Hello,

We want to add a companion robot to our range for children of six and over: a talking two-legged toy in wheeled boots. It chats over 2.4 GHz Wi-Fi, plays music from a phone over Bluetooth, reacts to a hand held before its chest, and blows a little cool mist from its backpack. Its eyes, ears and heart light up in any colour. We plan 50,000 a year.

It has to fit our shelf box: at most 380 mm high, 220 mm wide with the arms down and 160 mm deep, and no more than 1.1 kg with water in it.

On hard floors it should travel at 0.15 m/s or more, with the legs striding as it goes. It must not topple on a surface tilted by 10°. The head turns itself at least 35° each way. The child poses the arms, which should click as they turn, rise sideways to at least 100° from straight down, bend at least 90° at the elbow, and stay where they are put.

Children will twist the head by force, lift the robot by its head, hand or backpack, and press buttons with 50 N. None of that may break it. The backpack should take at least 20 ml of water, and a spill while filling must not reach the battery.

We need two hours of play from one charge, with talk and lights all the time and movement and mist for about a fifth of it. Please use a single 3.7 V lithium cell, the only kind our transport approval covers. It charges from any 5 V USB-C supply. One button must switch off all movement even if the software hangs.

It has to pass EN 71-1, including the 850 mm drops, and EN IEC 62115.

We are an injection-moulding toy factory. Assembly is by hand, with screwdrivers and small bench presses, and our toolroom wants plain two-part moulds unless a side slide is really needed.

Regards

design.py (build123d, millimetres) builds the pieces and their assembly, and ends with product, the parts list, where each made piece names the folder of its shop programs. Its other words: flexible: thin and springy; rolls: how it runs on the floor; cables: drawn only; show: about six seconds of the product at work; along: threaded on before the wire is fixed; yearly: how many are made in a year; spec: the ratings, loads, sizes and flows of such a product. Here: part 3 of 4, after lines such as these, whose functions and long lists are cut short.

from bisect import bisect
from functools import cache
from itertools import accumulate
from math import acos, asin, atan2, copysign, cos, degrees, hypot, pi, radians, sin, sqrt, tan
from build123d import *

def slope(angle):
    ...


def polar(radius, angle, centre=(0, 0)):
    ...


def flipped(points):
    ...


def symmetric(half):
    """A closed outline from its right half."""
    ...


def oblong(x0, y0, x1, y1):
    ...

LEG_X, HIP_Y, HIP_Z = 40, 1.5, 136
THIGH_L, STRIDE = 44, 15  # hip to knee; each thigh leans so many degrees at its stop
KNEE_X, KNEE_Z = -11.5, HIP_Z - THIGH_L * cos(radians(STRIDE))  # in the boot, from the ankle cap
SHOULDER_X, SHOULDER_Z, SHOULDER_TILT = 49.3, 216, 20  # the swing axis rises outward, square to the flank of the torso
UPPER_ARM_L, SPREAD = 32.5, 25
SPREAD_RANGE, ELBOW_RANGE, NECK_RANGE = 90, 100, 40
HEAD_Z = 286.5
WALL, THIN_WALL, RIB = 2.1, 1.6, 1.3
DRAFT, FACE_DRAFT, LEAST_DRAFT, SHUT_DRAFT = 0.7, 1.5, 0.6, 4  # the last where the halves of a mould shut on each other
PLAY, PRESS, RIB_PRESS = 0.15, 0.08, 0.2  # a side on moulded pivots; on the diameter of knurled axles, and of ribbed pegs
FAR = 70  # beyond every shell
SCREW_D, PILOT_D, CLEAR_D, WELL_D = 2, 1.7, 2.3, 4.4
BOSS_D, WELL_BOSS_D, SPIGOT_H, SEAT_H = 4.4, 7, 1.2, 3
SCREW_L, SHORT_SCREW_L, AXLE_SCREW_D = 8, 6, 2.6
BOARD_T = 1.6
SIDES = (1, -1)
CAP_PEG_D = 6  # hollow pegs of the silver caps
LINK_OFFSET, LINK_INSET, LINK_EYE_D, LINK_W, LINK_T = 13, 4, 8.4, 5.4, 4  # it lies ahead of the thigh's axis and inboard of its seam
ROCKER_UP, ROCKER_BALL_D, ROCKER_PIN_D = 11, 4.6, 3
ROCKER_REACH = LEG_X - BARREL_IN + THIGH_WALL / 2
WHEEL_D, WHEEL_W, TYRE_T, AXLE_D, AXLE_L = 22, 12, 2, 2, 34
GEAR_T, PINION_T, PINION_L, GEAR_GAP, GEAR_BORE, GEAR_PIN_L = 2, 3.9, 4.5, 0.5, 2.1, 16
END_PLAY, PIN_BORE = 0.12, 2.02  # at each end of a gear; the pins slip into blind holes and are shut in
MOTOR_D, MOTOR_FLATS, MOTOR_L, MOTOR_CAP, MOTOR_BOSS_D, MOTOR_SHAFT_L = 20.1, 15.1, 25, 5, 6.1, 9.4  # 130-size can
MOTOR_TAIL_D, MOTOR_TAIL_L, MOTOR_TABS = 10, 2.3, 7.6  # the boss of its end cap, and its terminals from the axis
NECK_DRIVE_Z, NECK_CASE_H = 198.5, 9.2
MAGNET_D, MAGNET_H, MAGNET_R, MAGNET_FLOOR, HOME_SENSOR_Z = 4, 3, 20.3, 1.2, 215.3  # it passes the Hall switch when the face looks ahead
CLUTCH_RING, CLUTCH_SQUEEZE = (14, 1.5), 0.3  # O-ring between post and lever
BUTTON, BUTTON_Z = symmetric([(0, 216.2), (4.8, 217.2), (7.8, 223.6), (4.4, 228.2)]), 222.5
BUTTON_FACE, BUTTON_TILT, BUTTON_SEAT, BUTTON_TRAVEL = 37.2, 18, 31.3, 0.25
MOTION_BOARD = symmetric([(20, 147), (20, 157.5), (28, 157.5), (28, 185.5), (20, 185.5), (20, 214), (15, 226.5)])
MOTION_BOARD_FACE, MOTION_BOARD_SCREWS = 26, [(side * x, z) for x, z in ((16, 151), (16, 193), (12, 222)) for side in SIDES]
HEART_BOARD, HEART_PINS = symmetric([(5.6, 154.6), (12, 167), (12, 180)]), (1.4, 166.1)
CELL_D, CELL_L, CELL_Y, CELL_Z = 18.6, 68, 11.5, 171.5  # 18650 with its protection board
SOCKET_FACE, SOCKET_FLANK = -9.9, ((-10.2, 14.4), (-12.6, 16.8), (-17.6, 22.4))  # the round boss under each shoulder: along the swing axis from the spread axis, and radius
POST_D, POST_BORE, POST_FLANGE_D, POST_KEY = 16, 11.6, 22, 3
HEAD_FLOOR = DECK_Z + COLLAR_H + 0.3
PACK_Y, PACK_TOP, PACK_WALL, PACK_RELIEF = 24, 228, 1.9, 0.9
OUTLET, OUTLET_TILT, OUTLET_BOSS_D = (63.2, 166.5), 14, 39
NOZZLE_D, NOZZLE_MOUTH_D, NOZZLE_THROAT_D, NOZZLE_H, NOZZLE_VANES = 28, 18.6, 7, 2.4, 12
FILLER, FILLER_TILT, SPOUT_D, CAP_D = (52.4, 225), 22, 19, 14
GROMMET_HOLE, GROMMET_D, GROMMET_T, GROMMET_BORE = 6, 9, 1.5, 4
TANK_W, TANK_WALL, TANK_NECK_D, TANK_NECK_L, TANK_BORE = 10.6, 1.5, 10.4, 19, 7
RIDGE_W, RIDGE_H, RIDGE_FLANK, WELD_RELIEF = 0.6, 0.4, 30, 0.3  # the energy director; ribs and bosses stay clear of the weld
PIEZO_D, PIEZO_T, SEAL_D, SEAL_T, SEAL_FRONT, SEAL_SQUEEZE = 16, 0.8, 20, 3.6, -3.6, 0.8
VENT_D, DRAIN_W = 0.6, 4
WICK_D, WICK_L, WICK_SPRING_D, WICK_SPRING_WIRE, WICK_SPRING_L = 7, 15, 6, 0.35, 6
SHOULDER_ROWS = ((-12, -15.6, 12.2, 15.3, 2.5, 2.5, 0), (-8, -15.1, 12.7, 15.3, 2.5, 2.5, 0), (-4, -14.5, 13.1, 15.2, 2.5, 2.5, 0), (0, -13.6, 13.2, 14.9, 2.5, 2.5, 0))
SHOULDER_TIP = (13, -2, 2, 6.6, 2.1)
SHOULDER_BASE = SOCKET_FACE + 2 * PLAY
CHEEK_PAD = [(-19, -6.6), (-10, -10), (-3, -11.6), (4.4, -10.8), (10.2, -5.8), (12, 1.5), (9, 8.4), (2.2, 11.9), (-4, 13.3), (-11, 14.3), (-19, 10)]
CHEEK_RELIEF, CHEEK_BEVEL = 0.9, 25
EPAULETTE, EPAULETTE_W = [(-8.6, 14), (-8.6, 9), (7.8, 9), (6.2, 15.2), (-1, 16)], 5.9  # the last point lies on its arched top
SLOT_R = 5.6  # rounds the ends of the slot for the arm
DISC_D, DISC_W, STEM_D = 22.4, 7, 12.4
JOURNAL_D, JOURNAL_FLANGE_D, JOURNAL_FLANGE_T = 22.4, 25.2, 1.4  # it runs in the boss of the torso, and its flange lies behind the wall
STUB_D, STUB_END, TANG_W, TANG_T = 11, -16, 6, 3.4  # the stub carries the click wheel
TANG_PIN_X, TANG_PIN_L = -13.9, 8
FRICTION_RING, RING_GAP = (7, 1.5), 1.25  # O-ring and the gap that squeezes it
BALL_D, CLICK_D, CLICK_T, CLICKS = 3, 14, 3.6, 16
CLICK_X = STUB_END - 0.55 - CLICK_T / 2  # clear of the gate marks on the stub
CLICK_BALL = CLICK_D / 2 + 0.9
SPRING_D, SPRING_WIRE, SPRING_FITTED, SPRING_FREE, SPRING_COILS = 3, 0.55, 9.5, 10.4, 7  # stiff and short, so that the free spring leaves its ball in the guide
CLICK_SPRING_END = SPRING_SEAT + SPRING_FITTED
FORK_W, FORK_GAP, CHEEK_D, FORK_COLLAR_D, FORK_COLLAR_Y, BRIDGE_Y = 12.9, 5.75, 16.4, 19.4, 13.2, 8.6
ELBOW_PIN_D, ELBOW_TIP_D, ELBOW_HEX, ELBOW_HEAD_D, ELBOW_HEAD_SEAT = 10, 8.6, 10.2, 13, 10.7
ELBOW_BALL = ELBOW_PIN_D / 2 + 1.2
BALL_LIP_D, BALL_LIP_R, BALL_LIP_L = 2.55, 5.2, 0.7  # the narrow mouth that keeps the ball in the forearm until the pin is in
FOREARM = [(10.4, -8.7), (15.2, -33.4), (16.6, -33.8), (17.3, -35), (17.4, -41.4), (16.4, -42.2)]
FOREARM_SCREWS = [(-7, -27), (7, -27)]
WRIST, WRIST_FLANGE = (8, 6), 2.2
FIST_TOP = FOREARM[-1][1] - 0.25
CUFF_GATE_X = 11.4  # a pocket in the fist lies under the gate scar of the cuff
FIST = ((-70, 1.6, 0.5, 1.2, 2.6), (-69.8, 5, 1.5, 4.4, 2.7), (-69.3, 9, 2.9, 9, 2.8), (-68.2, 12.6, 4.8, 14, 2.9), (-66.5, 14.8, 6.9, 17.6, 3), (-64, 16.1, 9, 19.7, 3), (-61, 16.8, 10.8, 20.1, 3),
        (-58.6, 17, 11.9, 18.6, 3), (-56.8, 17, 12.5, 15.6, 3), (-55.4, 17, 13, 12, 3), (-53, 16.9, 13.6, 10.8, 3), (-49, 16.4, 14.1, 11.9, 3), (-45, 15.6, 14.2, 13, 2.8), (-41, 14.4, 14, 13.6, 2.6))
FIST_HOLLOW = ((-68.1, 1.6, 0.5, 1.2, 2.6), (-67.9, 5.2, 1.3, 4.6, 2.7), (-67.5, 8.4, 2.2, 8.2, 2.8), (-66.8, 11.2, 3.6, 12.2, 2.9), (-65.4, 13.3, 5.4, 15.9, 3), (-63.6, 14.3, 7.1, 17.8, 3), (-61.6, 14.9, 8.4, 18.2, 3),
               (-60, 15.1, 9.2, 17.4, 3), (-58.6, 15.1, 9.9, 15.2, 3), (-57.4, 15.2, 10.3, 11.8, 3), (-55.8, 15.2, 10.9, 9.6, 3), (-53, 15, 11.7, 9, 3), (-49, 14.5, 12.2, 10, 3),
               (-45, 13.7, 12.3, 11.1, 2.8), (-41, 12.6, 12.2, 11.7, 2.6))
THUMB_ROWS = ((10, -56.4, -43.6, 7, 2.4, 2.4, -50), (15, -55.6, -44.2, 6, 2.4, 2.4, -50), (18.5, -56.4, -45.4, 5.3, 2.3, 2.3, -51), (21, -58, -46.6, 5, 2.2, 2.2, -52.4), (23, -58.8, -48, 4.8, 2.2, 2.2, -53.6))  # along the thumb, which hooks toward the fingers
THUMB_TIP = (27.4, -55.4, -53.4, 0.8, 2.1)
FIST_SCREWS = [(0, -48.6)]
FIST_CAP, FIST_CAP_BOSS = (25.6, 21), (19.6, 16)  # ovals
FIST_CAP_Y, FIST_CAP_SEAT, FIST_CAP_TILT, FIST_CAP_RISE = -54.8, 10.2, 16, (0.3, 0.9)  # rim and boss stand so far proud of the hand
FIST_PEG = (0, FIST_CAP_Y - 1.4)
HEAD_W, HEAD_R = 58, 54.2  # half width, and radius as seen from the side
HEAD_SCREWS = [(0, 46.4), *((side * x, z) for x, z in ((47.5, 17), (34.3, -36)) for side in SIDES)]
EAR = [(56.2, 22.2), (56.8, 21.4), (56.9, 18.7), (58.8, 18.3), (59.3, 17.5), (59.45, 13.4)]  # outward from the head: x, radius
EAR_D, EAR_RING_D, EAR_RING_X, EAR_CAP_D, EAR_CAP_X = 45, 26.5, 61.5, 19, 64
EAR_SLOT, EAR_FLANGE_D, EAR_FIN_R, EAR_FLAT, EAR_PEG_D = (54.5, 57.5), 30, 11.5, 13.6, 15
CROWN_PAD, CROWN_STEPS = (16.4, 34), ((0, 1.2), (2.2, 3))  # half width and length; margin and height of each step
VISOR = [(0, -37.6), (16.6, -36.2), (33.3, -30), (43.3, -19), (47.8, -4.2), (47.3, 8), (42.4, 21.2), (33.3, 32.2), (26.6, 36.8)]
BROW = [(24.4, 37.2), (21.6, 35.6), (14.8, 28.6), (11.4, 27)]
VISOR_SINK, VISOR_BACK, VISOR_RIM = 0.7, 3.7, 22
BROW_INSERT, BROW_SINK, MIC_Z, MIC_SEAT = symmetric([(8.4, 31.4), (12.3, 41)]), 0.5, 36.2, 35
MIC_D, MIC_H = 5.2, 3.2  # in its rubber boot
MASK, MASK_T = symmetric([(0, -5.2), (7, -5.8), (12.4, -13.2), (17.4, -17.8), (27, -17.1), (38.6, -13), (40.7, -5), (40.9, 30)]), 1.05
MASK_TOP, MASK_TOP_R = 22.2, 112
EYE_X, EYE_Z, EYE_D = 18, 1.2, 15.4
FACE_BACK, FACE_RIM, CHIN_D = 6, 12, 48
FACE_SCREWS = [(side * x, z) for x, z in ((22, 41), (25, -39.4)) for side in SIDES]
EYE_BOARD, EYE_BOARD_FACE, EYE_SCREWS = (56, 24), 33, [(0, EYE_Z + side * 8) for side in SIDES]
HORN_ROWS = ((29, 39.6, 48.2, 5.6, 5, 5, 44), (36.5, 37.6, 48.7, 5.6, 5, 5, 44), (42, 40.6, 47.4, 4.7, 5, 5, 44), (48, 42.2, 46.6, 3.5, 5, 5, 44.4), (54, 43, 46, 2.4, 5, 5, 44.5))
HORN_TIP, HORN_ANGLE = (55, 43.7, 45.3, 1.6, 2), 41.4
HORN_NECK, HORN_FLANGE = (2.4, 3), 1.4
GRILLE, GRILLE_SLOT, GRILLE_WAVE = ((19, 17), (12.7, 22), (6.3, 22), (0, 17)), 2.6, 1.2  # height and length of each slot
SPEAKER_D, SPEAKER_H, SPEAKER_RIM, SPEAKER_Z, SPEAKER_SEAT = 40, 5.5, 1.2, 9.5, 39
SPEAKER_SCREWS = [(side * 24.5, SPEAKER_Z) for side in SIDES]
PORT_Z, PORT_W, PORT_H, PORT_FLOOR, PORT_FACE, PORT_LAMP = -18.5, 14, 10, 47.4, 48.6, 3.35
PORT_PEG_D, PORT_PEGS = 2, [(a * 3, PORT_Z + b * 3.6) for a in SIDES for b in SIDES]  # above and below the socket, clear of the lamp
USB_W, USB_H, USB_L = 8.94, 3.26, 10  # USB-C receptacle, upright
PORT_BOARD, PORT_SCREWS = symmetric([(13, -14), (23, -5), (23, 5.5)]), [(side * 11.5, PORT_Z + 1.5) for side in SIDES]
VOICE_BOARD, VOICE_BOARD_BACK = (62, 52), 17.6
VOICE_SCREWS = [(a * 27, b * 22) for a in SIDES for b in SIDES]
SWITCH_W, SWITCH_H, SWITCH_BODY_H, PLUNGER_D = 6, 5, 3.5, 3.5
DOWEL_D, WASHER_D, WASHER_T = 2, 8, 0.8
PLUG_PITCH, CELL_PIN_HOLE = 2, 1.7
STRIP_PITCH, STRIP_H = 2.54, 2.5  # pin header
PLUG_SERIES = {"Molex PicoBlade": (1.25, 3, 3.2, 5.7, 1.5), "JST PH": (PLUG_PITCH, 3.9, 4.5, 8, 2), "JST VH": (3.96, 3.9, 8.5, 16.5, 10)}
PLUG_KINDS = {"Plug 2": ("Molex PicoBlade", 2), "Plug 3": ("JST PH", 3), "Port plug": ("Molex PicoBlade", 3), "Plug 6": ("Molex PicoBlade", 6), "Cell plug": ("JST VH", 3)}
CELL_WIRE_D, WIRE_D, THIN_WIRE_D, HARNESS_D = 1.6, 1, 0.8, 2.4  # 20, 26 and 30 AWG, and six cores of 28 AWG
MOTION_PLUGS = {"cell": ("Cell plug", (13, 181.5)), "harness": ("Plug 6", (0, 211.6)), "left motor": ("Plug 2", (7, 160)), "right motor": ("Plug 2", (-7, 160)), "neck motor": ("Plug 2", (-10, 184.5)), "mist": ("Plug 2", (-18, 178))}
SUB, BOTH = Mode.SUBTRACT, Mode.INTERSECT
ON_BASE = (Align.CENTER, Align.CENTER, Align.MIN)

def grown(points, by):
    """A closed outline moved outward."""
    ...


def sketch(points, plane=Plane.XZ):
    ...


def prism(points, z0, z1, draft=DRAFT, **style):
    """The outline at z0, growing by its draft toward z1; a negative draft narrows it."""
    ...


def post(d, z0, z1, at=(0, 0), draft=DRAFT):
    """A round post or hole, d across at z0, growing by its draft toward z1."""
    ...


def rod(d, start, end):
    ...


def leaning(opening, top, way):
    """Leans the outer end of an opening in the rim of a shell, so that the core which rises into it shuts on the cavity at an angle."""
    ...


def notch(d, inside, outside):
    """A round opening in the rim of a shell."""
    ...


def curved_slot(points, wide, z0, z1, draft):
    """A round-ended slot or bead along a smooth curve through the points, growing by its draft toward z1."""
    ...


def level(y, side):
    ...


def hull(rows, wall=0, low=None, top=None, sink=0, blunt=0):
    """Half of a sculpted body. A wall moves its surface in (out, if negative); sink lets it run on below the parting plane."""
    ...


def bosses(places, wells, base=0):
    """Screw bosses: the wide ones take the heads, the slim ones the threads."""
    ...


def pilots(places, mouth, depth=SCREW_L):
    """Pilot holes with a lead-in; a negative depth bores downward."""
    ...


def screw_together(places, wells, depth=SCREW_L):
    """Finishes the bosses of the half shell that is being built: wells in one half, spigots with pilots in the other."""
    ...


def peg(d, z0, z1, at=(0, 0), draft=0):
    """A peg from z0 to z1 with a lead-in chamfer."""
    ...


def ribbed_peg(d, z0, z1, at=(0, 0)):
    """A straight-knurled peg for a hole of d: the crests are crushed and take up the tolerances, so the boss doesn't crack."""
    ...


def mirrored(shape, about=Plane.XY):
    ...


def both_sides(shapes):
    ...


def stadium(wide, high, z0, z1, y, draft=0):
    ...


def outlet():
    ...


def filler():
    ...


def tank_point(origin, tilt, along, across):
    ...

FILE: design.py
def tank_outline():
    face = [tank_point(OUTLET, -OUTLET_TILT, SEAL_FRONT - SEAL_T + SEAL_SQUEEZE, across) for across in (-11.4, 11.4)]
    return [(PACK_Y + 0.05, face[0][1] + 0.6), *face, (54.6, 190), (52.4, 206), (38, 211), (PACK_Y + 0.05, 208)]


def tank_pegs():
    return [grown(tank_outline(), -4.7)[k] for k in (0, -1)]


def tank_axis(origin, tilt, d, start, end, shape=rod):
    return shape(d, (*tank_point(origin, tilt, start, 0), 0), (*tank_point(origin, tilt, end, 0), 0))


def tank_notches():
    seat = SEAL_FRONT - SEAL_T / 2 - PIEZO_T / 2 - WICK_L - WICK_SPRING_L
    return [tank_axis(FILLER, 90 - FILLER_TILT, TANK_BORE, -21, 0, notch), tank_axis(OUTLET, -OUTLET_TILT, WICK_D + 0.3, seat, SEAL_FRONT - 2, notch)]


def energy_director():
    """A ridge along the middle of the tank's rim and up both sides of its neck."""
    with BuildPart() as ridge:
        add(prism(grown(tank_outline(), (RIDGE_W - TANK_WALL) / 2), 0, -RIDGE_H, -RIDGE_FLANK, r=1.3))
        add(prism(grown(tank_outline(), (-RIDGE_W - TANK_WALL) / 2), 0, -RIDGE_H, RIDGE_FLANK, r=1.3), mode=SUB)
        for across in (side * (TANK_BORE + TANK_NECK_D) / 4 for side in SIDES):
            strip = oblong(-TANK_NECK_L, across - RIDGE_W / 2, -PACK_WALL - 0.2, across + RIDGE_W / 2)
            add(prism([tank_point(FILLER, 90 - FILLER_TILT, *corner) for corner in strip], 0, -RIDGE_H, -RIDGE_FLANK))
    return ridge.part


@cache
def tank_half(ridge):
    """Holds about 24 ml. Pegs locate the halves for the ultrasonic weld; then the seal's face and the filler are trimmed and the tank is leak-tested."""
    seat = SEAL_FRONT - SEAL_T / 2 - PIEZO_T / 2 - WICK_L - WICK_SPRING_L
    pegs = tank_pegs()
    with BuildPart() as room:
        add(prism(grown(tank_outline(), -TANK_WALL), -1, TANK_W - TANK_WALL, -DRAFT, r=1))
        fillet(room.faces().sort_by(Axis.Z)[-1].edges(), TANK_WALL / 2)
        for along in (seat - 1.2, seat + 3, seat + 11):  # ribs that carry the wick and seat its spring
            add(prism([tank_point(OUTLET, -OUTLET_TILT, along + a, b) for a, b in oblong(0, -5, 1.2, 5)], WELD_RELIEF, TANK_W), mode=SUB)
        add([post(3.4, WELD_RELIEF, TANK_W, at) for at in pegs], mode=SUB)
    with BuildPart() as tank:
        add(prism(tank_outline(), 0, TANK_W, -DRAFT, r=2))
        with BuildPart(mode=Mode.PRIVATE) as neck:
            add(tank_axis(FILLER, 90 - FILLER_TILT, TANK_NECK_D, -PACK_WALL - 0.15, -TANK_NECK_L))
            split(bisect_by=Plane.XY)
        add(neck.part)
        add(room.part, mode=SUB)
        if ridge:
            add(energy_director())
        add(tank_notches(), mode=SUB)
        add([peg(1.6, WELD_RELIEF, -2, at) for at in pegs] if ridge else [post(1.7, 0, 2.5, at, 0) for at in pegs], mode=Mode.ADD if ridge else SUB)
    return tank.part


def make_left_tank():
    """Its ridge is drawn as moulded, in the rim of the other half, into which the weld melts it."""
    return tank_half(True)


def make_right_tank():
    return mirrored(tank_half(False))


def make_nozzle():
    """Grey outlet with its vanes; its back cups the seal of the mist disc."""
    r, mouth, throat, flange = NOZZLE_D / 2, NOZZLE_MOUTH_D / 2, NOZZLE_THROAT_D / 2, -PACK_WALL - 0.05
    with BuildPart() as nozzle:
        revolve(sketch([(throat, SEAL_FRONT), (throat, SEAL_FRONT + 1.3), (mouth - 1.6, SEAL_FRONT + 2.2), (mouth, NOZZLE_H), (r - 1.2, NOZZLE_H), (r - 0.1, NOZZLE_H - 0.9), (r, flange), (r + 2, flange), (r + 2, SEAL_FRONT),
                        (SEAL_D / 2 + 1.4, SEAL_FRONT), (SEAL_D / 2 + 1.3, SEAL_FRONT - 2), (SEAL_D / 2 + 0.2, SEAL_FRONT - 2), (SEAL_D / 2 + 0.1, SEAL_FRONT)]), Axis.Z)
        with BuildSketch(Plane.XZ, mode=Mode.PRIVATE) as vane:
            Polygon((throat + 0.6, SEAL_FRONT + 1), (mouth + 0.3, SEAL_FRONT + 1), (mouth + 0.3, NOZZLE_H - 0.5), (mouth - 1.5, NOZZLE_H - 1.4), (throat + 0.6, SEAL_FRONT + 2.2), align=None)
        blade = extrude(vane.sketch, 0.5, both=True, mode=Mode.PRIVATE)
        with PolarLocations(0, NOZZLE_VANES):
            add(blade)
        add(prism(oblong(SEAL_D / 2 - 1, -2, SEAL_D / 2 + 2, 2), SEAL_FRONT, SEAL_FRONT - 3, 0), mode=SUB)  # way for the disc's leads
    return nozzle.part


def make_mist_seal():
    """Silicone ring whose groove grips the rim of the disc."""
    lip, groove, half = PIEZO_D / 2 - 2, PIEZO_D / 2, PIEZO_T / 2 - 0.05
    with BuildPart() as seal:
        revolve(sketch([(lip, -SEAL_T / 2), (SEAL_D / 2, -SEAL_T / 2), (SEAL_D / 2, SEAL_T / 2), (lip, SEAL_T / 2), (lip, half), (groove, half), (groove, -half), (lip, -half)]), Axis.Z)
        add(prism(oblong(lip - 1, -1.5, SEAL_D, 1.5), half, SEAL_T, 0), mode=SUB)  # the leads leave on the dry side
    return seal.part


def make_filler_cap():
    neck_r = TANK_BORE / 2 + 0.2
    with BuildPart() as cap:
        Cylinder(CAP_D / 2, 2, align=ON_BASE)
        fillet(cap.faces().sort_by(Axis.Z)[-1].edges(), 0.6)
        add(prism(oblong(-2.5, -CAP_D / 2 - 2, 2.5, 0), 0, 1.3, -2, r=2))
        revolve(sketch([(neck_r - 1.7, 0), (neck_r, 0), (neck_r, -6.4), (neck_r - 0.5, -7), (neck_r - 1.5, -7)]), Axis.Z)
        add([post(VENT_D, 2, 0, draft=0), post(VENT_D, 1, 0, draft=35)], mode=SUB)
    return cap.part


def shoulder_hull(wall=0, sink=0):
    """A round cap that widens a little toward the torso."""
    return hull(SHOULDER_ROWS, wall, top=SHOULDER_TIP, sink=sink).rotate(Axis.Z, -90)


def inboard(x):
    return level(x, -1).rotate(Axis.Z, -90)


def shoulder_notches():
    """The room for the disc, and the round-ended slot whose ends stop the stem. Then the pocket for the click wheel's tang."""
    low, half, wide = SPREAD - SHOULDER_TILT - 90, STEM_D / 2 - 0.4, DISC_W + 2 * PLAY  # the ends lean, and are that far from the stem's axis at their top
    high = low + SPREAD_RANGE
    middle = (low + high) / 2
    apex = polar(-half / sin(radians(SPREAD_RANGE / 2)), middle)
    slot = prism([apex, polar(22, low, apex), polar(34, middle, apex), polar(22, high, apex)], wide, -1, SHUT_DRAFT)
    slot = slot.fillet(SLOT_R, slot.edges().group_by(Axis.Z)[-1].sort_by_distance((*apex, wide))[:2])
    pocket = oblong(STUB_END - 1, -TANG_W / 2 - 0.05, 1 - DISC_D / 2, TANG_W / 2 + 0.05)
    return [post(DISC_D + 0.5, wide, -1), slot, prism(pocket, -1, TANG_T / 2 + 0.05, 0)]


def journal():
    """Journal, flange and stub; their faces lean, for draft."""
    r, flange, near = JOURNAL_D / 2, JOURNAL_FLANGE_D / 2, SOCKET_FACE - WALL - PLAY
    far = near - JOURNAL_FLANGE_T
    side = [(SHOULDER_BASE + 1, 0), (SHOULDER_BASE + 1, r), (near, r), (near - 0.05, flange), (far, flange), (far - 0.2, STUB_D / 2), (STUB_END + 0.06, STUB_D / 2), (STUB_END, 0)]
    return Solid.revolve(sketch(side, Plane.XY), 180, Axis.X)


@cache
def shoulder_half(wells):
    wide = DISC_W + 2 * PLAY
    holes, spigots = screw_together([(0, 0)], wells, 12)
    with BuildPart() as cheek:
        add(prism(CHEEK_PAD, EPAULETTE_W + 0.2, SHOULDER_ROWS[0][3] + 2, -CHEEK_BEVEL, smooth=True))
        add(shoulder_hull(-CHEEK_RELIEF), mode=BOTH)
    with BuildPart() as epaulette:
        with BuildSketch():
            with BuildLine():
                Polyline(*EPAULETTE[:4])
                ThreePointArc(*EPAULETTE[3:], EPAULETTE[0])
            make_face()
        extrude(amount=EPAULETTE_W, taper=4)
        fillet(epaulette.edges().group_by(Axis.Z)[-1], 0.7)
    with BuildPart() as room:
        add(shoulder_hull(THIN_WALL, sink=1))
        add([inboard(SHOULDER_BASE + THIN_WALL), post(FRICTION_RING[0] + 3.6, wide, FAR)], mode=SUB)
    with BuildPart() as shoulder:
        add([shoulder_hull(), cheek.part, epaulette.part])
        add(inboard(SHOULDER_BASE), mode=SUB)
        add(journal())
        add([room.part, *shoulder_notches()], mode=SUB)
        add([post(WELL_BOSS_D - 0.2, 0, wide + 0.5), *spigots])
        add([*holes, post(PIN_BORE, 0, TANG_PIN_L / 2 + END_PLAY, (TANG_PIN_X, 0), 0)], mode=SUB)
    return shoulder.part


def make_left_shoulder_front():
    return shoulder_half(False)


def make_left_shoulder_rear():
    return mirrored(shoulder_half(True))


def make_right_shoulder_front():
    return mirrored(shoulder_half(False))


def make_right_shoulder_rear():
    return shoulder_half(True)


def flutes(ball, z0, z1):
    return [post(BALL_D + 0.02, z0, z1, polar(ball, 360 * k / CLICKS), LEAST_DRAFT) for k in range(CLICKS)]


def make_click_wheel():
    """Turns with the shoulder and clicks over the ball; a steel pin passes through its tang."""
    eye = TANG_PIN_X - CLICK_X - CLICK_T / 2
    with BuildPart() as wheel:
        add(post(CLICK_D, -CLICK_T, 0, draft=0))
        add(flutes(CLICK_BALL, 0, -CLICK_T), mode=SUB)
        add(prism(oblong(-TANG_W / 2, -TANG_T / 2, TANG_W / 2, TANG_T / 2), 0, eye + 2.45, 0, r=0.4))
        add([rod(GEAR_BORE, (0, -TANG_T, eye), (0, TANG_T, eye)), post(7, -CLICK_T, -THIN_WALL, draft=-3)], mode=SUB)
    return wheel.part


def hexagon(across):
    return [polar(across / sqrt(3), 60 * k) for k in range(6)]


def fork_slot():
    """The gap between the cheeks, and the hollow of the stem."""
    elbow = -UPPER_ARM_L
    return [Plane.XZ * prism(oblong(-FORK_GAP, -12, FORK_GAP, 12), -elbow - BRIDGE_Y, 12 - elbow, LEAST_DRAFT), Plane.XZ * post(STEM_D - 4.4, DISC_D / 2, -elbow)]


def cheek_hole():
    return [Plane.YZ.shift_origin((0, -UPPER_ARM_L, 0)) * cut for cut in (prism(hexagon(ELBOW_HEX + 0.1), FORK_GAP - 0.2, ELBOW_HEAD_SEAT, LEAST_DRAFT), post(ELBOW_HEAD_D + 0.2, ELBOW_HEAD_SEAT, FORK_W + 1, draft=2))]


def make_upper_arm():
    """Disc, stem and fork in one."""
    elbow, (bore, cord) = -UPPER_ARM_L, FRICTION_RING
    r, hub, seat = DISC_D / 2, bore / 2 + cord + 0.3, DISC_W + 2 * PLAY - RING_GAP
    half = [(WELL_BOSS_D / 2 + PLAY, seat), (hub, seat), (hub + 0.1, 1), (r - 1.9, 1), (r - 1.7, DISC_W), (r - 0.6, DISC_W), (r - 0.1, DISC_W - 0.5)]
    with BuildPart() as arm:
        revolve(sketch([(0, 3 - r), (STEM_D / 2, 3 - r), (STEM_D / 2, elbow + FORK_COLLAR_Y), (FORK_COLLAR_D / 2 - 0.7, elbow + FORK_COLLAR_Y - 0.2), (FORK_COLLAR_D / 2, elbow + FORK_COLLAR_Y - 0.9), (FORK_COLLAR_D / 2, elbow), (0, elbow)], Plane.XY), Axis.Y)
        add(post(DISC_D - 2, -DISC_W, DISC_W, draft=0), mode=SUB)
        revolve(sketch([(WELL_BOSS_D / 2 + PLAY / 2, 0), *half, (r, 0), *[(x, -z) for x, z in half[::-1]]]), Axis.Z)
        cheeks = rod(CHEEK_D, (-FORK_W, elbow, 0), (FORK_W, elbow, 0))
        add(cheeks.chamfer(0.5, None, cheeks.edges().filter_by(GeomType.CIRCLE)))
        add(fork_slot() + both_sides(cheek_hole()), mode=SUB)
    return arm.part


def elbow_head():
    """A round head on a hexagon that is keyed in a cheek of the fork."""
    return [post(ELBOW_HEAD_D, ELBOW_HEAD_SEAT, FORK_W - 0.6, draft=-2), prism(hexagon(ELBOW_HEX), FORK_GAP + 0.1, ELBOW_HEAD_SEAT, LEAST_DRAFT)]


def make_elbow_pin():
    """Fixed in the fork; the forearm turns on it and clicks over its flutes."""
    land = FORK_GAP - 2.2
    with BuildPart() as pin:
        add([*elbow_head(), post(ELBOW_PIN_D + 0.1, FORK_GAP + 0.1, 1.4 - land, draft=-LEAST_DRAFT), peg(ELBOW_TIP_D, 0, -FORK_GAP - 0.1)])
        chamfer(pin.edges().filter_by(GeomType.CIRCLE).filter_by_position(Axis.Z, -land, 0, (False, False)).sort_by(SortBy.RADIUS)[-1], 0.6)  # cams the ball back
        add(flutes(ELBOW_BALL, land - 1, -land), mode=SUB)
        add([post(WELL_D, -FORK_GAP + THIN_WALL, FORK_W, draft=LEAST_DRAFT), post(CLEAR_D, -FORK_W, 0, draft=0)], mode=SUB)
    return pin.part


def make_elbow_cap():
    with BuildPart() as cap:
        add(elbow_head())
        add(post(ELBOW_HEX - 2.2, FORK_GAP, ELBOW_HEAD_SEAT, draft=-2), mode=SUB)
        add(post(BOSS_D, FORK_GAP + 0.1, ELBOW_HEAD_SEAT))
        add(pilots([(0, 0)], FORK_GAP + 0.1, 5.2), mode=SUB)
    return cap.part


def forearm_body(wall=0):
    """Half of the tapered sleeve with its cuff."""
    side = FOREARM if not wall else [(FOREARM[0][0] - wall, FOREARM[0][1]), (FOREARM[1][0] - wall, FOREARM[1][1] - 1), (FOREARM[4][0] - wall - 0.2, FOREARM[2][1] - 1.2), (FOREARM[4][0] - wall - 0.2, FOREARM[5][1])]
    (r0, top), (r1, end) = side[0], side[-1]
    with BuildPart() as sleeve:
        revolve(sketch([(0, top), *side, (r1 - 0.2, end - 0.2), (0, end - 0.2)], Plane.XY), Axis.Y)
        add([level(top - wall - 0.1, 1), level(end + wall - 0.05, -1)], mode=SUB)
        split(bisect_by=Plane.XY.offset(-bool(wall)))
    return sleeve.part


def elbow_scoop(wall=0):
    """The room that the collar of the fork takes when the elbow is bent to its stop; with a wall, the pad behind it."""
    bend, r = 90 + ELBOW_RANGE + 0.2, FORK_COLLAR_D / 2 + 0.05
    if wall:
        return prism([polar(a, bend, polar(b, bend + 90)) for a, b in oblong(BRIDGE_Y - 0.1 - wall, 0, 30, r + wall)], -2, FAR / 4)
    return notch(2 * r, (*polar(FAR / 2, bend), 0), (*polar(BRIDGE_Y + 0.15, bend), 0))


def forearm_notches():
    wide, high = WRIST
    end = FOREARM[-1][1]
    guide, seat = BALL_D / 2 + 0.1, -ELBOW_BALL - CLICK_SPRING_END
    channel = [(0, 0.2 - BALL_LIP_R), (BALL_LIP_D / 2, 0.2 - BALL_LIP_R), (BALL_LIP_D / 2, -BALL_LIP_R), (guide, -BALL_LIP_R - BALL_LIP_L), (guide, seat), (0, seat)]
    wrist = prism(oblong(-wide - 0.05, end - 1, wide + 0.05, end + THIN_WALL + 0.3), high + 0.05, -1, LEAST_DRAFT)
    return [leaning(wrist, (0, end - 0.15, high), (0, -1, 0)), Solid.revolve(sketch(channel, Plane.XY), 360, Axis.Y)]


@cache
def forearm_half(wells):
    r, wide = CHEEK_D / 2 - 0.2, FORK_GAP - PLAY
    neck = [(-r + 2.6, -2), (-r + 2.6, FOREARM[0][1] - 2), (r - 1, FOREARM[0][1] - 2), (r - 1, -2)]
    holes, spigots = screw_together(FOREARM_SCREWS, wells, 7.6)
    with BuildPart() as room:
        add(forearm_body(THIN_WALL))
        add(elbow_scoop(THIN_WALL), mode=SUB)
        add(post(2 * (r - THIN_WALL), -1, wide - 2, draft=-DRAFT))
        add([*bosses(FOREARM_SCREWS, wells), prism(oblong(-2.6, -ELBOW_BALL - CLICK_SPRING_END - 1.2, 2.6, -BALL_LIP_R), 0, FAR / 4)], mode=SUB)
    with BuildPart() as forearm:
        add(forearm_body())
        add([post(2 * r, 0, wide, draft=-DRAFT), prism(neck, 0, wide, -DRAFT)])
        add(prism([(2, 2), (r - 0.1, 0), (r - 1.6, BRIDGE_Y - 0.05), (2, BRIDGE_Y - 0.05)], 0, wide, -DRAFT))  # stops the straight arm on the bridge of the fork
        add([room.part, elbow_scoop(), *forearm_notches(), post((ELBOW_PIN_D if wells else ELBOW_TIP_D) + 2 * PLAY, 0, FORK_W, draft=0)], mode=SUB)
        add(spigots)
        add(holes, mode=SUB)
    return forearm.part


def make_left_forearm_outer():
    return forearm_half(False)


def make_left_forearm_inner():
    return mirrored(forearm_half(True))


def make_right_forearm_outer():
    return mirrored(forearm_half(False))


def make_right_forearm_inner():
    return forearm_half(True)


def fist_hull(table, palm, sink=0):
    return hull(tuple((y, -wide, wide, heights[palm], n, n, 0) for y, wide, *heights, n in table), sink=sink)


def thumb(wall=0, sink=0):
    return hull(THUMB_ROWS, wall, top=THUMB_TIP, sink=sink).rotate(Axis.Z, 90)


def fist_seat():
    return Plane((0, FIST_CAP_Y, FIST_CAP_SEAT), x_dir=(1, 0, 0), z_dir=(0, -sin(radians(FIST_CAP_TILT)), cos(radians(FIST_CAP_TILT))))


def oval(size, by=0, floor=0, draft=DRAFT):
    """An upright oval body on the slanted seat of the fist's cap, growing by its draft."""
    low, high = FIST_CAP_SEAT - 6, FIST_CAP_SEAT + 6
    rims = [Wire([Edge.make_ellipse(*(s / 2 + by + (z - FIST_CAP_SEAT) * slope(draft) for s in size), Plane((0, FIST_CAP_Y, z)))]) for z in (low, high)]
    return Solid.make_loft(rims, ruled=True).split(fist_seat().offset(floor), Keep.TOP)


@cache
def fist_half(palm):
    (wide, high), end = WRIST, FOREARM[-1][1] + THIN_WALL + 0.05
    holes, spigots = screw_together(FIST_SCREWS, palm, 10)
    with BuildPart() as room:
        add([fist_hull(FIST_HOLLOW, palm, sink=1), thumb(THIN_WALL, sink=0.6)])
        if not palm:
            add(oval(FIST_CAP, THIN_WALL, -THIN_WALL), mode=SUB)
        add(level(FIST_TOP - THIN_WALL, 1), mode=SUB)
        add(prism(oblong(-wide + THIN_WALL, FIST_TOP - 2.2, wide - THIN_WALL, end + 0.4), -1, high - THIN_WALL, -DRAFT))
        add(bosses(FIST_SCREWS, palm), mode=SUB)
    with BuildPart() as fist:
        add([fist_hull(FIST, palm), thumb()])
        if not palm:
            add(oval(FIST_CAP, PLAY), mode=SUB)
        add([level(FIST_TOP, 1), cuff_gate_pocket()], mode=SUB)
        add([prism(oblong(-wide, FIST_TOP - 1, wide, end + 1), high, 0, LEAST_DRAFT), prism(oblong(-wide - WRIST_FLANGE, end, wide + WRIST_FLANGE, end + 1.7), 0, high + WRIST_FLANGE, -DRAFT, r=0.4)])
        add(room.part, mode=SUB)
        add(spigots)
        add(holes + ([] if palm else fist_peg_hole()), mode=SUB)
    return fist.part


def cuff_gate_pocket():
    return prism(oblong(CUFF_GATE_X - 1.7, FIST_TOP - 0.4, CUFF_GATE_X + 1.7, FIST_TOP + 0.6), 1.6, -1, SHUT_DRAFT)


def fist_peg_hole():
    return [post(CAP_PEG_D, FIST_CAP_SEAT - 3.4, FIST_CAP_SEAT + 1, FIST_PEG, 0)]


def make_left_fist_back():
    return fist_half(False)


def make_left_fist_palm():
    return mirrored(fist_half(True))


def make_right_fist_back():
    return mirrored(fist_half(False))


def make_right_fist_palm():
    return fist_half(True)


def make_fist_cap():
    """An oval shield that follows the back of the hand, with a raised boss inside its rim."""
    back = lambda rise: fist_hull(FIST, False).translate((0, 0, rise))
    with BuildPart() as cap:
        add(oval(FIST_CAP, draft=-LEAST_DRAFT) & back(FIST_CAP_RISE[0]))
        add(oval(FIST_CAP_BOSS, floor=0.4, draft=-6) & back(FIST_CAP_RISE[1]))
        add(oval(FIST_CAP_BOSS, -1.4, -1, -3) & back(FIST_CAP_RISE[1] - THIN_WALL), mode=SUB)
        add(post(CAP_PEG_D + 0.8, FIST_CAP_SEAT + 0.7, FIST_CAP_SEAT + 5, FIST_PEG, 2) & back(0.1))
        add(ribbed_peg(CAP_PEG_D, FIST_CAP_SEAT + 0.8, FIST_CAP_SEAT - 3.2, FIST_PEG))
        add(post(CAP_PEG_D - 3.2, FIST_CAP_SEAT + 1.2, FIST_CAP_SEAT - 4, FIST_PEG), mode=SUB)
    return cap.part


def make_click_spring():
    with BuildPart() as spring:
        Cylinder(SPRING_D / 2, SPRING_FITTED, align=ON_BASE)
        Hole(SPRING_D / 2 - SPRING_WIRE)
    return spring.part

def head_arc(inset, r):
    """The head's outline from one ear to the other, between the radii r."""
    start = degrees(acos(sqrt(1 - (r / (HEAD_R - inset)) ** 2)))
    return Edge.make_ellipse(HEAD_W - inset, HEAD_R - inset, start_angle=start, end_angle=180 - start)


@cache
def dome(inset, rim=0):
    """The bare head, moved in by inset and cut off at the height rim."""
    arc = head_arc(inset, 5)
    (x, r, _), ends = max(tuple(v) for v in arc.vertices()), lambda x, r: [(x, r), (x, 0), (-x, 0), (-x, r)]
    half = Solid.revolve(Face(Wire([arc, *map(Edge.make_line, ends(x, r), ends(x, r)[1:])])), 180, Axis.X)
    return half.split(Plane.XY.offset(rim), Keep.TOP) if rim else half


def with_ears(inset, r, ear, turn):
    arc = head_arc(inset, r)
    right = [max(tuple(v) for v in arc.vertices())[:2], *ear, (ear[-1][0], 0)]
    line = right + flipped(right)
    return Solid.revolve(Face(Wire([arc, *map(Edge.make_line, line, line[1:])])), turn, Axis.X)


def crown_pad(margin, height):
    wide, long = (size - margin for size in CROWN_PAD)
    plan = [(copysign(abs(cos(t)) ** 0.75, cos(t)) * wide, copysign(abs(sin(t)) ** 0.75, sin(t)) * long) for t in (k * pi / 8 for k in range(16))]
    with BuildPart() as pad:
        add(Plane.XZ * prism(plan, -HEAD_R / 2, -FAR, 0, smooth=True))
        add(dome(-height), mode=BOTH)
    return pad.part


def horn_root():
    """On the head's outline, y along its normal."""
    turn = radians(HORN_ANGLE)
    normal = Vector(cos(turn) / HEAD_W, sin(turn) / HEAD_R)
    return Plane((HEAD_W * cos(turn), HEAD_R * sin(turn)), x_dir=(normal.Y, -normal.X, 0), z_dir=(0, 0, 1))


def head_notches():
    floor, (wide, high) = HEAD_FLOOR - HEAD_Z, HORN_NECK
    upright = lambda d, x: notch(d, (x, floor + WALL + 0.5), (x, floor - 0.5))
    horn = leaning(prism(oblong(-wide, -WALL - 0.5, wide, 1), -1, high, 0), (0, 0.5, high), (0, 1, 0))
    sides = [upright(POST_KEY + 0.1, POST_D / 2 + 0.5), horn_root() * horn, notch(EAR_RING_D + 0.3, (EAR_SLOT[1] - 0.5, 0), (EAR[-1][0] + 0.5, 0))]
    return [upright(POST_D + 0.1, 0), *both_sides(sides)]


def head_blank(wells, inside):
    """A half of the head with its ears, crown pad and screw bosses; inside: what else stands in its hollow."""
    floor, (near, far), r = HEAD_FLOOR - HEAD_Z, EAR_SLOT, EAR_FLANGE_D / 2 + 0.2
    hollow = [(near - 1.5, 19.6), (near - 1.2, EAR_FIN_R), (near - 0.15, EAR_FIN_R), (near, r), (far, r), (far + 0.1, EAR_FIN_R)]
    holes, spigots = screw_together(HEAD_SCREWS, wells, 12)
    with BuildPart() as room:
        add([with_ears(WALL, 20, hollow, 360), crown_pad(CROWN_STEPS[1][0] + WALL, CROWN_STEPS[1][1] - WALL)])
        add([level(floor + WALL, -1), *bosses(HEAD_SCREWS, wells), *inside], mode=SUB)
        add(both_sides([prism(oblong(near - 0.5, EAR_FLAT + 0.2, near + BOARD_T - 0.15, r + 1), 0, 9, LEAST_DRAFT)]), mode=SUB)  # keys the ear boards by their flats
    with BuildPart() as head:
        add(with_ears(0, EAR_D / 2, EAR, 180))
        for step in CROWN_STEPS:
            add(crown_pad(*step))
        add([level(floor, -1), room.part], mode=SUB)
        add(spigots)
        add(holes + head_notches(), mode=SUB)
    return head.part


def visor_prism(by):
    """Along the visor's edge, narrowing toward the front."""
    def rim(z, by):
        ring = [Vector(x, y, z) for x, y in grown(symmetric(VISOR + BROW), by)]
        first, last = len(VISOR) - 1, len(VISOR) + 2 * len(BROW)
        return Wire([Edge.make_spline(ring[last:] + ring[: first + 1]), *map(Edge.make_line, ring[first:last], ring[first + 1 : last + 1])])

    return Solid.make_loft([rim(VISOR_RIM, by + 0.1), rim(HEAD_R + 2, by - 0.4)], ruled=True)


def brow_prism(by):
    return prism(grown(BROW_INSERT, by - 0.3), 26, 47, -1, r=2)


def make_head_front():
    with BuildPart() as shell:
        add(head_blank(False, bosses(FACE_SCREWS, False, FACE_RIM + THIN_WALL)))
        add([visor_prism(0), brow_prism(0.6), *pilots(FACE_SCREWS, FACE_RIM + THIN_WALL, 9)], mode=SUB)
    return shell.part


def grille():
    wave = ((-0.5, 0.7), (-0.28, 1), (0, 0), (0.28, -1), (0.5, -0.7))
    return [curved_slot([(long * t, z + GRILLE_WAVE * h) for t, h in wave], GRILLE_SLOT, HEAD_R - 8, HEAD_R + 1, DRAFT) for z, long in GRILLE]


def port_prism(by, z0, z1, draft=0):
    return prism(grown(oblong(-PORT_W / 2, PORT_Z - PORT_H / 2, PORT_W / 2, PORT_Z + PORT_H / 2), by), z0, z1, draft, r=3.5 + by)


def port_openings():
    """For the socket, and for the light of the charger's lamp."""
    return [stadium(USB_W + 0.3, USB_H + 0.3, PORT_FLOOR - 3, PORT_FACE + 1, PORT_Z), post(1.2, PORT_FLOOR - 3, PORT_FACE + 1, (0, PORT_Z + PORT_LAMP), 0)]


def make_head_rear():
    r, port_board = SPEAKER_D / 2, PORT_FACE - USB_L
    ring = Solid.revolve(sketch([(r - 1.5, SPEAKER_SEAT), (r + 0.15, SPEAKER_SEAT), (r + 0.2, SPEAKER_SEAT - 1), (r + 1.3, SPEAKER_SEAT - 1), (r + 1.5, HEAD_R), (r - 1.7, HEAD_R)]), 360, Axis.Z).translate((0, SPEAKER_Z, 0))
    fittings = [ring, port_prism(THIN_WALL, PORT_FLOOR - THIN_WALL, FAR, 2), *bosses(SPEAKER_SCREWS, False, SPEAKER_SEAT - SPEAKER_RIM), *bosses(PORT_SCREWS, False, port_board), *bosses(VOICE_SCREWS, False, VOICE_BOARD_BACK)]
    with BuildPart() as shell:
        add(head_blank(True, fittings))
        add([*grille(), port_prism(0, PORT_FLOOR, FAR, DRAFT), *port_openings()], mode=SUB)
        add([post(PORT_PEG_D, PORT_FLOOR - 2, PORT_FLOOR + 1, at, 0) for at in PORT_PEGS], mode=SUB)
        add(pilots(SPEAKER_SCREWS, SPEAKER_SEAT - SPEAKER_RIM, 7.5) + pilots(PORT_SCREWS, port_board, 7.5) + pilots(VOICE_SCREWS, VOICE_BOARD_BACK, 16), mode=SUB)
    return shell.part


def rim_notches(places, z0):
    """Slots from the rim of a dome that pass the head's bosses, and one for the microphone."""
    slot = lambda at, r: prism([polar(a, degrees(atan2(at[1], at[0])), polar(b, degrees(atan2(at[1], at[0])) + 90, at)) for a, b in oblong(-r, -r, 15, r)], z0, FAR * 0.7, LEAST_DRAFT, r=r - 0.3)
    return [*(slot(at, BOSS_D / 2 + 0.35) for at in places), slot((0, MIC_Z), MIC_D / 2 + 1.5), prism(oblong(-FAR, HEAD_FLOOR + WALL + 0.7 - HEAD_Z, FAR, -FAR), 0, FAR * 0.7)]


def make_visor():
    with BuildPart() as window:
        add(visor_prism(-PLAY))
        add(dome(VISOR_SINK), mode=BOTH)
    with BuildPart() as visor:
        add([dome(WALL + 0.1, VISOR_RIM), window.part])
        add([dome(VISOR_BACK), *rim_notches(HEAD_SCREWS[1:] + FACE_SCREWS, VISOR_RIM - 1)], mode=SUB)
    return visor.part


def mask_prism(by):
    with BuildSketch(Plane.XY.offset(20)) as plan:
        Polygon(*grown(MASK, by), align=None)
        with Locations((0, MASK_TOP - MASK_TOP_R)):
            Circle(MASK_TOP_R + by, mode=BOTH)
        fillet(plan.vertices(), 3)
    return Solid.extrude(plan.sketch.face(), (0, 0, FAR))


def eyes(d, z0, z1, draft=0):
    return [post(d, z0, z1, (side * EYE_X, EYE_Z), draft) for side in SIDES]


def chin_relief():
    """Blunts the edge that the flat over the head's floor leaves on the face plate."""
    return notch(CHIN_D, (0, -CHIN_D / 2, 0), (0, HEAD_FLOOR + WALL + 0.3 - HEAD_Z, 0))


def make_face_plate():
    """Grey dome behind the visor; it holds the visor in, and carries the mask, the eyes and their board."""
    skin, seat = VISOR_BACK + 0.1, EYE_BOARD_FACE + 1.4
    with BuildPart() as recess:
        add(mask_prism(PLAY))
        add(dome(skin + MASK_T + 0.05), mode=SUB)
    with BuildPart() as room:
        add(dome(FACE_BACK))
        add(bosses(EYE_SCREWS, False, seat) + [post(BOSS_D + 3.4, FACE_RIM, FAR, at) for at in FACE_SCREWS], mode=SUB)
    with BuildPart() as plate:
        add(dome(skin, FACE_RIM))
        add([room.part, recess.part, *eyes(EYE_D + 2 * PLAY, seat, FAR), *pilots(EYE_SCREWS, seat, 11)], mode=SUB)
        add([*rim_notches(HEAD_SCREWS[1:], FACE_RIM - 1), chin_relief()], mode=SUB)
        add([post(BOSS_D + 2.2, FACE_RIM, FACE_RIM + THIN_WALL, at, 0) for at in FACE_SCREWS])
        add(rim_notches(FACE_SCREWS, FACE_RIM + THIN_WALL)[: len(FACE_SCREWS)] + [post(CLEAR_D, FACE_RIM, FACE_RIM + 2, at, 0) for at in FACE_SCREWS], mode=SUB)
    return plate.part


def make_eye_mask():
    with BuildPart() as mask:
        add(mask_prism(0))
        add(dome(VISOR_BACK + 0.1), mode=BOTH)
        add([dome(VISOR_BACK + 0.1 + MASK_T), *eyes(EYE_D + 2 * PLAY, 0, FAR)], mode=SUB)
    return mask.part


def make_eye_lens():
    """Both eyes: cups that gather the light of the LEDs, on one bridge."""
    with BuildPart() as hollow:
        add(eyes(EYE_D - 2.4, EYE_BOARD_FACE - 1, FAR, -DRAFT))
        add(dome(VISOR_BACK + THIN_WALL), mode=BOTH)
    with BuildPart() as lens:
        add(eyes(EYE_D + 0.2, EYE_BOARD_FACE, FAR, -LEAST_DRAFT))
        add(dome(VISOR_BACK + 0.1), mode=BOTH)
        add([prism(oblong(-EYE_X, EYE_Z - 4, EYE_X, EYE_Z + 4), EYE_BOARD_FACE, EYE_BOARD_FACE + 1.4, 0), prism(oblong(-3, EYE_Z - 11, 3, EYE_Z + 11), EYE_BOARD_FACE, EYE_BOARD_FACE + 1.4, 0, r=2)])
        add([hollow.part, *(post(CLEAR_D, 0, FAR, at, 0) for at in EYE_SCREWS)], mode=SUB)
    return lens.part


def make_brow_insert():
    at = (0, MIC_Z)
    with BuildPart() as room:
        add(dome(WALL))
        add(post(MIC_D + 2.2, MIC_SEAT - MIC_H - 0.6, FAR, at), mode=SUB)
    with BuildPart() as brow:
        add(brow_prism(0.6 + PRESS / 2))
        add(dome(BROW_SINK), mode=BOTH)
        add(Plane.XZ * post(59.8, -37.5, -43, draft=38), mode=SUB)  # blunts the hidden upper edge
        add([room.part, post(5.2, MIC_SEAT + 1.2, FAR, at, 3), post(1.6, 0, FAR, at, 0), post(MIC_D - 0.3, 0, MIC_SEAT, at, 0)], mode=SUB)
    return brow.part


def make_horn():
    (wide, high), half = HORN_NECK, hull(HORN_ROWS, top=HORN_TIP)
    with BuildPart() as horn:
        add([half, half.mirror(Plane.XY)])
        split(bisect_by=Plane(horn_root().origin, z_dir=horn_root().y_dir), keep=Keep.TOP)
        add(horn_root() * prism(oblong(-wide, -WALL - 1, wide, 1), -high, high, 0))
        add(horn_root() * prism(oblong(-wide - HORN_FLANGE, -WALL - 1.7, wide + HORN_FLANGE, -WALL - 0.3), -high - HORN_FLANGE, high + HORN_FLANGE, 0))  # trapped in the seam
    return horn.part


def make_ear_ring():
    back, r = EAR_SLOT[0] + BOARD_T + 0.05, EAR_RING_D / 2
    with BuildPart() as ring:
        revolve(sketch([(r - THIN_WALL, back), (EAR_FLANGE_D / 2, back), (EAR_FLANGE_D / 2, EAR_SLOT[1] - 0.05), (r, EAR_SLOT[1] - 0.05), (r - 0.1, EAR_RING_X - 0.6), (r - 0.7, EAR_RING_X),
                        (EAR_PEG_D / 2, EAR_RING_X), (EAR_PEG_D / 2, EAR_RING_X - 2), (r - THIN_WALL - 0.1, EAR_RING_X - THIN_WALL)]), Axis.Z)
    return ring.part


def make_ear_cap():
    r, high = EAR_CAP_D / 2, EAR_CAP_X - EAR_RING_X
    with BuildPart() as cap:
        with BuildSketch(Plane.XZ):
            with BuildLine():
                Polyline((r - 2, high - 1.2), (r - 1.5, high - 0.9), (r - 0.4, high - 1), (r, 0), (0, 0), (0, high))
                TangentArc((0, high), (r - 2, high - 1.2), tangent=(1, 0))
            make_face()
        revolve(axis=Axis.Z)
        add(ribbed_peg(EAR_PEG_D, 0, -2.2))
        add(post(EAR_PEG_D - 3, 0.1, -3), mode=SUB)
    return cap.part


def make_speaker_clamp():
    """Presses the speaker's rim on its seat."""
    with BuildPart() as clamp:
        with BuildSketch():
            Circle(SPEAKER_D / 2 + 1)
            SlotCenterToCenter(2 * SPEAKER_SCREWS[0][0], 6)
            Circle(SPEAKER_D / 2 - 2.4, mode=SUB)
        extrude(amount=THIN_WALL)
        with Locations(*[(x, 0) for x, _ in SPEAKER_SCREWS]):
            Hole(CLEAR_D / 2)
    return clamp.part


def make_port_bezel():
    with BuildPart() as bezel:
        add([port_prism(-0.1, PORT_FLOOR, PORT_FACE), *(ribbed_peg(PORT_PEG_D, PORT_FLOOR, PORT_FLOOR - 2.2, at) for at in PORT_PEGS)])
        add(port_openings(), mode=SUB)
    return bezel.part


def board(points, holes, r=2):
    with BuildPart() as bare:
        add(prism(points, 0, BOARD_T, 0, r=r))
        add([post(2.2, 0, BOARD_T, at, 0) for at in holes], mode=SUB)
    return bare.part


def centred(wide, high):
    return oblong(-wide / 2, -high / 2, wide / 2, high / 2)


def make_motion_board():
    kind, at = MOTION_PLUGS["cell"]
    ways, pitch, *_ = plug_sizes(kind)
    with BuildPart() as bare:
        add(board(MOTION_BOARD, MOTION_BOARD_SCREWS))
        with Locations(at), GridLocations(pitch, 0, ways, 1):
            Hole(CELL_PIN_HOLE / 2)
    return bare.part


def make_heart_board():
    return board(HEART_BOARD, [])


def make_voice_board():
    return board(centred(*VOICE_BOARD), VOICE_SCREWS)


def make_eye_board():
    return board(centred(*EYE_BOARD), [(x, z - EYE_Z) for x, z in EYE_SCREWS])


def make_port_board():
    return board(PORT_BOARD, [(x, z - PORT_Z) for x, z in PORT_SCREWS])


def make_ear_board():
    with BuildPart() as bare:
        Cylinder(EAR_FLANGE_D / 2, BOARD_T, align=ON_BASE)
        split(bisect_by=Plane.XZ.offset(-EAR_FLAT))
    return bare.part


def make_motor():
    def can(less, top, length):
        with BuildSketch(Plane.XY.offset(top)) as flat_sided:
            Circle((MOTOR_D - less) / 2)
            Rectangle(MOTOR_D, MOTOR_FLATS - less, mode=BOTH)
        return extrude(flat_sided.sketch, -length)

    with BuildPart() as motor:
        can(0, 0, MOTOR_L - MOTOR_CAP)
        fillet(motor.faces().sort_by(Axis.Z)[-1].edges(), 0.9)
        can(1, MOTOR_CAP - MOTOR_L, MOTOR_CAP)
        add([post(MOTOR_BOSS_D, 0, 1.6, draft=0), post(MOTOR_TAIL_D, -MOTOR_L, -MOTOR_L - MOTOR_TAIL_L, draft=0)])
        add([prism(oblong(side * MOTOR_TABS - 0.2, -1, side * MOTOR_TABS + 0.2, 1), -MOTOR_L, -MOTOR_L - 3, 0) for side in SIDES])  # terminals
        add(post(AXLE_D + 0.04, -2.6, 2, draft=0), mode=SUB)
    return motor.part


def make_motor_shaft():
    with BuildPart() as shaft:
        add(peg(AXLE_D, -2.5, MOTOR_SHAFT_L))
    return shaft.part


def tapping_screw(d, length):
    """Pan head screw for plastics."""
    head = 0.95 * d
    with BuildPart() as screw:
        revolve(sketch([(0, -length), (0.1 * d, -length), (d / 2, 0.8 * d - length), (d / 2, 0), (head, 0), (head, 0.48 * d), (0.65 * d, 0.83 * d), (0, 0.83 * d)]), Axis.Z)
        with Locations((0, 0, 0.83 * d)), PolarLocations(0, 2, angular_range=180):
            Box(d, 0.22 * d, 0.9 * d, mode=SUB)
    return screw.part


def make_screw():
    return tapping_screw(SCREW_D, SCREW_L)


def make_short_screw():
    return tapping_screw(SCREW_D, SHORT_SCREW_L)


def make_hip_screw():
    return tapping_screw(AXLE_SCREW_D, SCREW_L)


def make_washer():
    with BuildPart() as washer:
        Cylinder(WASHER_D / 2, WASHER_T, align=ON_BASE)
        Hole(1.35)
    return washer.part


def dowel(length):
    with BuildPart() as pin:
        Cylinder(DOWEL_D / 2, length, align=ON_BASE)
        chamfer(pin.edges().filter_by(GeomType.CIRCLE), 0.2)
    return pin.part


def make_gear_pin():
    return dowel(GEAR_PIN_L)


def make_shoulder_pin():
    return dowel(TANG_PIN_L)


def make_ball():
    with BuildPart() as ball:
        Sphere(BALL_D / 2)
    return ball.part


def o_ring(bore, cord):
    with BuildPart() as ring:
        Torus((bore + cord) / 2, cord / 2)
    return ring.part


def make_friction_ring():
    return o_ring(*FRICTION_RING)


def make_clutch_ring():
    return o_ring(*CLUTCH_RING)


def make_magnet():
    with BuildPart() as magnet:
        Cylinder(MAGNET_D / 2, MAGNET_H, align=ON_BASE)
        chamfer(magnet.edges().filter_by(GeomType.CIRCLE), 0.15)
    return magnet.part


def make_grommet():
    """Its skin is pierced smaller than the two leads, and keeps spilt water from the cell."""
    with BuildPart() as grommet:
        with Locations((0, 0, 0), (0, 0, -2 * GROMMET_T)):
            Cylinder(GROMMET_D / 2, GROMMET_T, align=ON_BASE)
        fillet(grommet.edges().filter_by(GeomType.CIRCLE), 0.6)
        add(post(GROMMET_HOLE, 0, -GROMMET_T, draft=0))
        add([post(GROMMET_BORE, GROMMET_T - 0.5, -2 * GROMMET_T, draft=0), post(2 * THIN_WIRE_D - 0.2, 0, GROMMET_T, draft=0)], mode=SUB)
    return grommet.part


def make_cell():
    with BuildPart() as cell:
        Cylinder(CELL_D / 2, CELL_L)
        fillet(cell.edges().filter_by(GeomType.CIRCLE), 0.8)
    return cell.part


def make_speaker():
    r = SPEAKER_D / 2
    with BuildPart() as speaker:
        revolve(sketch([(0, -1.2), (6, -2.3), (r - 3.4, -0.6), (r - 2.6, -0.6), (r - 2.6, 0), (r, 0), (r, -SPEAKER_RIM), (r - 2.9, -SPEAKER_RIM), (r - 3.3, -3.5), (8.5, -3.5), (8.5, -SPEAKER_H), (0, -SPEAKER_H)]), Axis.Z)
        add(prism(oblong(-3.2, -15.6, 3.2, -9), -3.5, -4.1, 0))  # terminals
    return speaker.part


def make_microphone():
    with BuildPart() as microphone:
        add(peg(MIC_D, -MIC_H, 0))
    return microphone.part


def make_mist_disc():
    with BuildPart() as disc:
        Cylinder(PIEZO_D / 2, PIEZO_T)
        add(post(8, 0.2 - PIEZO_T / 2, PIEZO_T, draft=0), mode=SUB)  # the mesh lies inside the ceramic ring
    return disc.part


def make_wick():
    with BuildPart() as wick:
        Cylinder(WICK_D / 2, WICK_L, align=ON_BASE)
    return wick.part


def make_wick_spring():
    with BuildPart() as spring:
        Cylinder(WICK_SPRING_D / 2, WICK_SPRING_L, align=ON_BASE)
        Hole(WICK_SPRING_D / 2 - WICK_SPRING_WIRE)
    return spring.part


def make_switch():
    with BuildPart() as switch:
        Box(SWITCH_W, SWITCH_W, SWITCH_BODY_H, align=ON_BASE)
        with GridLocations(0, 4.5, 1, 2):
            Box(9, 0.7, 0.3, align=ON_BASE)
        add(post(PLUNGER_D + 0.2, SWITCH_BODY_H - 0.8 - BUTTON_TRAVEL, SWITCH_H, draft=0), mode=SUB)
    return switch.part


def make_switch_plunger():
    with BuildPart() as plunger:
        add(peg(PLUNGER_D, SWITCH_BODY_H - 0.8, SWITCH_H))
    return plunger.part


def make_usb_socket():
    with BuildPart() as socket:
        with BuildSketch():
            SlotOverall(USB_W, USB_H)
        extrude(amount=USB_L)
        with BuildSketch(Plane.XY.offset(USB_L)):
            SlotOverall(USB_W - 0.6, USB_H - 0.7)
        extrude(amount=-6.2, mode=SUB)
        Box(6.7, 0.7, USB_L - 1.2, align=ON_BASE)
    return socket.part


def make_pin_strip():
    """Its three pins are soldered into both boards; only the spacer is drawn."""
    with BuildPart() as strip:
        with Locations(HEART_PINS):
            Box(STRIP_PITCH, 3 * STRIP_PITCH, STRIP_H, align=ON_BASE)
    return strip.part


def plug_sizes(kind):
    """Ways, pitch, length, width and height."""
    series, ways = PLUG_KINDS[kind]
    pitch, ends, wide, high, _ = PLUG_SERIES[series]
    return ways, pitch, pitch * (ways - 1) + ends, wide, high


def plug(kind):
    *_, long, wide, high = plug_sizes(kind)
    with BuildPart() as pair:
        Box(long, wide, high - 1.5, align=ON_BASE)
        Box(long - 0.7, wide - 0.8, high, align=ON_BASE)
    return pair.part


def make_plug_2():
    return plug("Plug 2")


def make_plug_3():
    return plug("Plug 3")


def make_port_plug():
    """Of another series than the plugs of the lamps, so that the charger's leads fit none of their headers."""
    return plug("Port plug")


def make_plug_6():
    return plug("Plug 6")


def make_cell_plug():
    return plug("Cell plug")


# Where the pieces lie. Side 1 is the robot's left, and of two copies the left one comes first.
SIDE, FRONT = Plane.YZ.location, Plane.XZ.location
REAR = Rot(0, 0, 180) * FRONT
HEAD_FRONT, HEAD_REAR, PACK = Pos(0, 0, HEAD_Z) * FRONT, Pos(0, 0, HEAD_Z) * REAR, Pos(0, PACK_Y, 0) * REAR
HIPS, CELL, NECK_DRIVE = Pos(0, HIP_Y, HIP_Z), Pos(0, CELL_Y, CELL_Z), Pos(0, 0, NECK_DRIVE_Z)
NOZZLE, FILLER_CAP = PACK * outlet().location, PACK * filler().location
DISC = NOZZLE * Pos(0, 0, SEAL_FRONT - SEAL_T / 2)
WICK = DISC * Pos(0, 0, -PIEZO_T / 2 - WICK_L)
ROCKER = HIPS * Rot(0, 0, -degrees(asin(ROCKER_UP * slope(STRIDE) / ROCKER_REACH))) * FRONT
MOTION, BUTTON_SWITCH = FRONT * Pos(0, 0, MOTION_BOARD_FACE - BOARD_T), FRONT * Pos(0, BUTTON_Z, MOTION_BOARD_FACE)
VOICE = HEAD_REAR * Pos(0, 0, VOICE_BOARD_BACK) * Rot(0, 180, 0)
EYES, PORT = HEAD_FRONT * Pos(0, EYE_Z, EYE_BOARD_FACE - BOARD_T), HEAD_REAR * Pos(0, PORT_Z, PORT_FACE - USB_L - BOARD_T)
SPEAKER, MICROPHONE = HEAD_REAR * Pos(0, SPEAKER_Z, SPEAKER_SEAT), HEAD_FRONT * Pos(0, MIC_Z, MIC_SEAT)
HANDS = {1: "left", -1: "right"}


def facing(side, z=0, at=(0, 0)):
    """On one side of a parting plane, z from it, looking outward."""
    return Pos(*at, side * z) * Rot(0, 90 - 90 * side, 0)


def thigh(side, forward=0):
    return Pos(side * LEG_X, -forward, 0) * HIPS * SIDE * Rot(0, 0, side * STRIDE)


def leg_link(side):
    return thigh(side, LINK_OFFSET) * Pos(0, 0, -side * LINK_INSET)


def boot(side):
    return Pos(side * LEG_X, HIP_Y + side * THIGH_L * sin(radians(STRIDE)) - KNEE_X, 0) * SIDE


def shoulder(side):
    return Pos(side * SHOULDER_X, 0, SHOULDER_Z) * (FRONT if side > 0 else REAR) * Rot(0, 0, SHOULDER_TILT)


def elbow(side):
    return Pos(side * SHOULDER_X, 0, SHOULDER_Z) * Rot(0, -side * SPREAD, 0) * Pos(0, 0, -UPPER_ARM_L) * SIDE


def ear(side):
    return Pos(0, 0, HEAD_Z) * SIDE * facing(side)
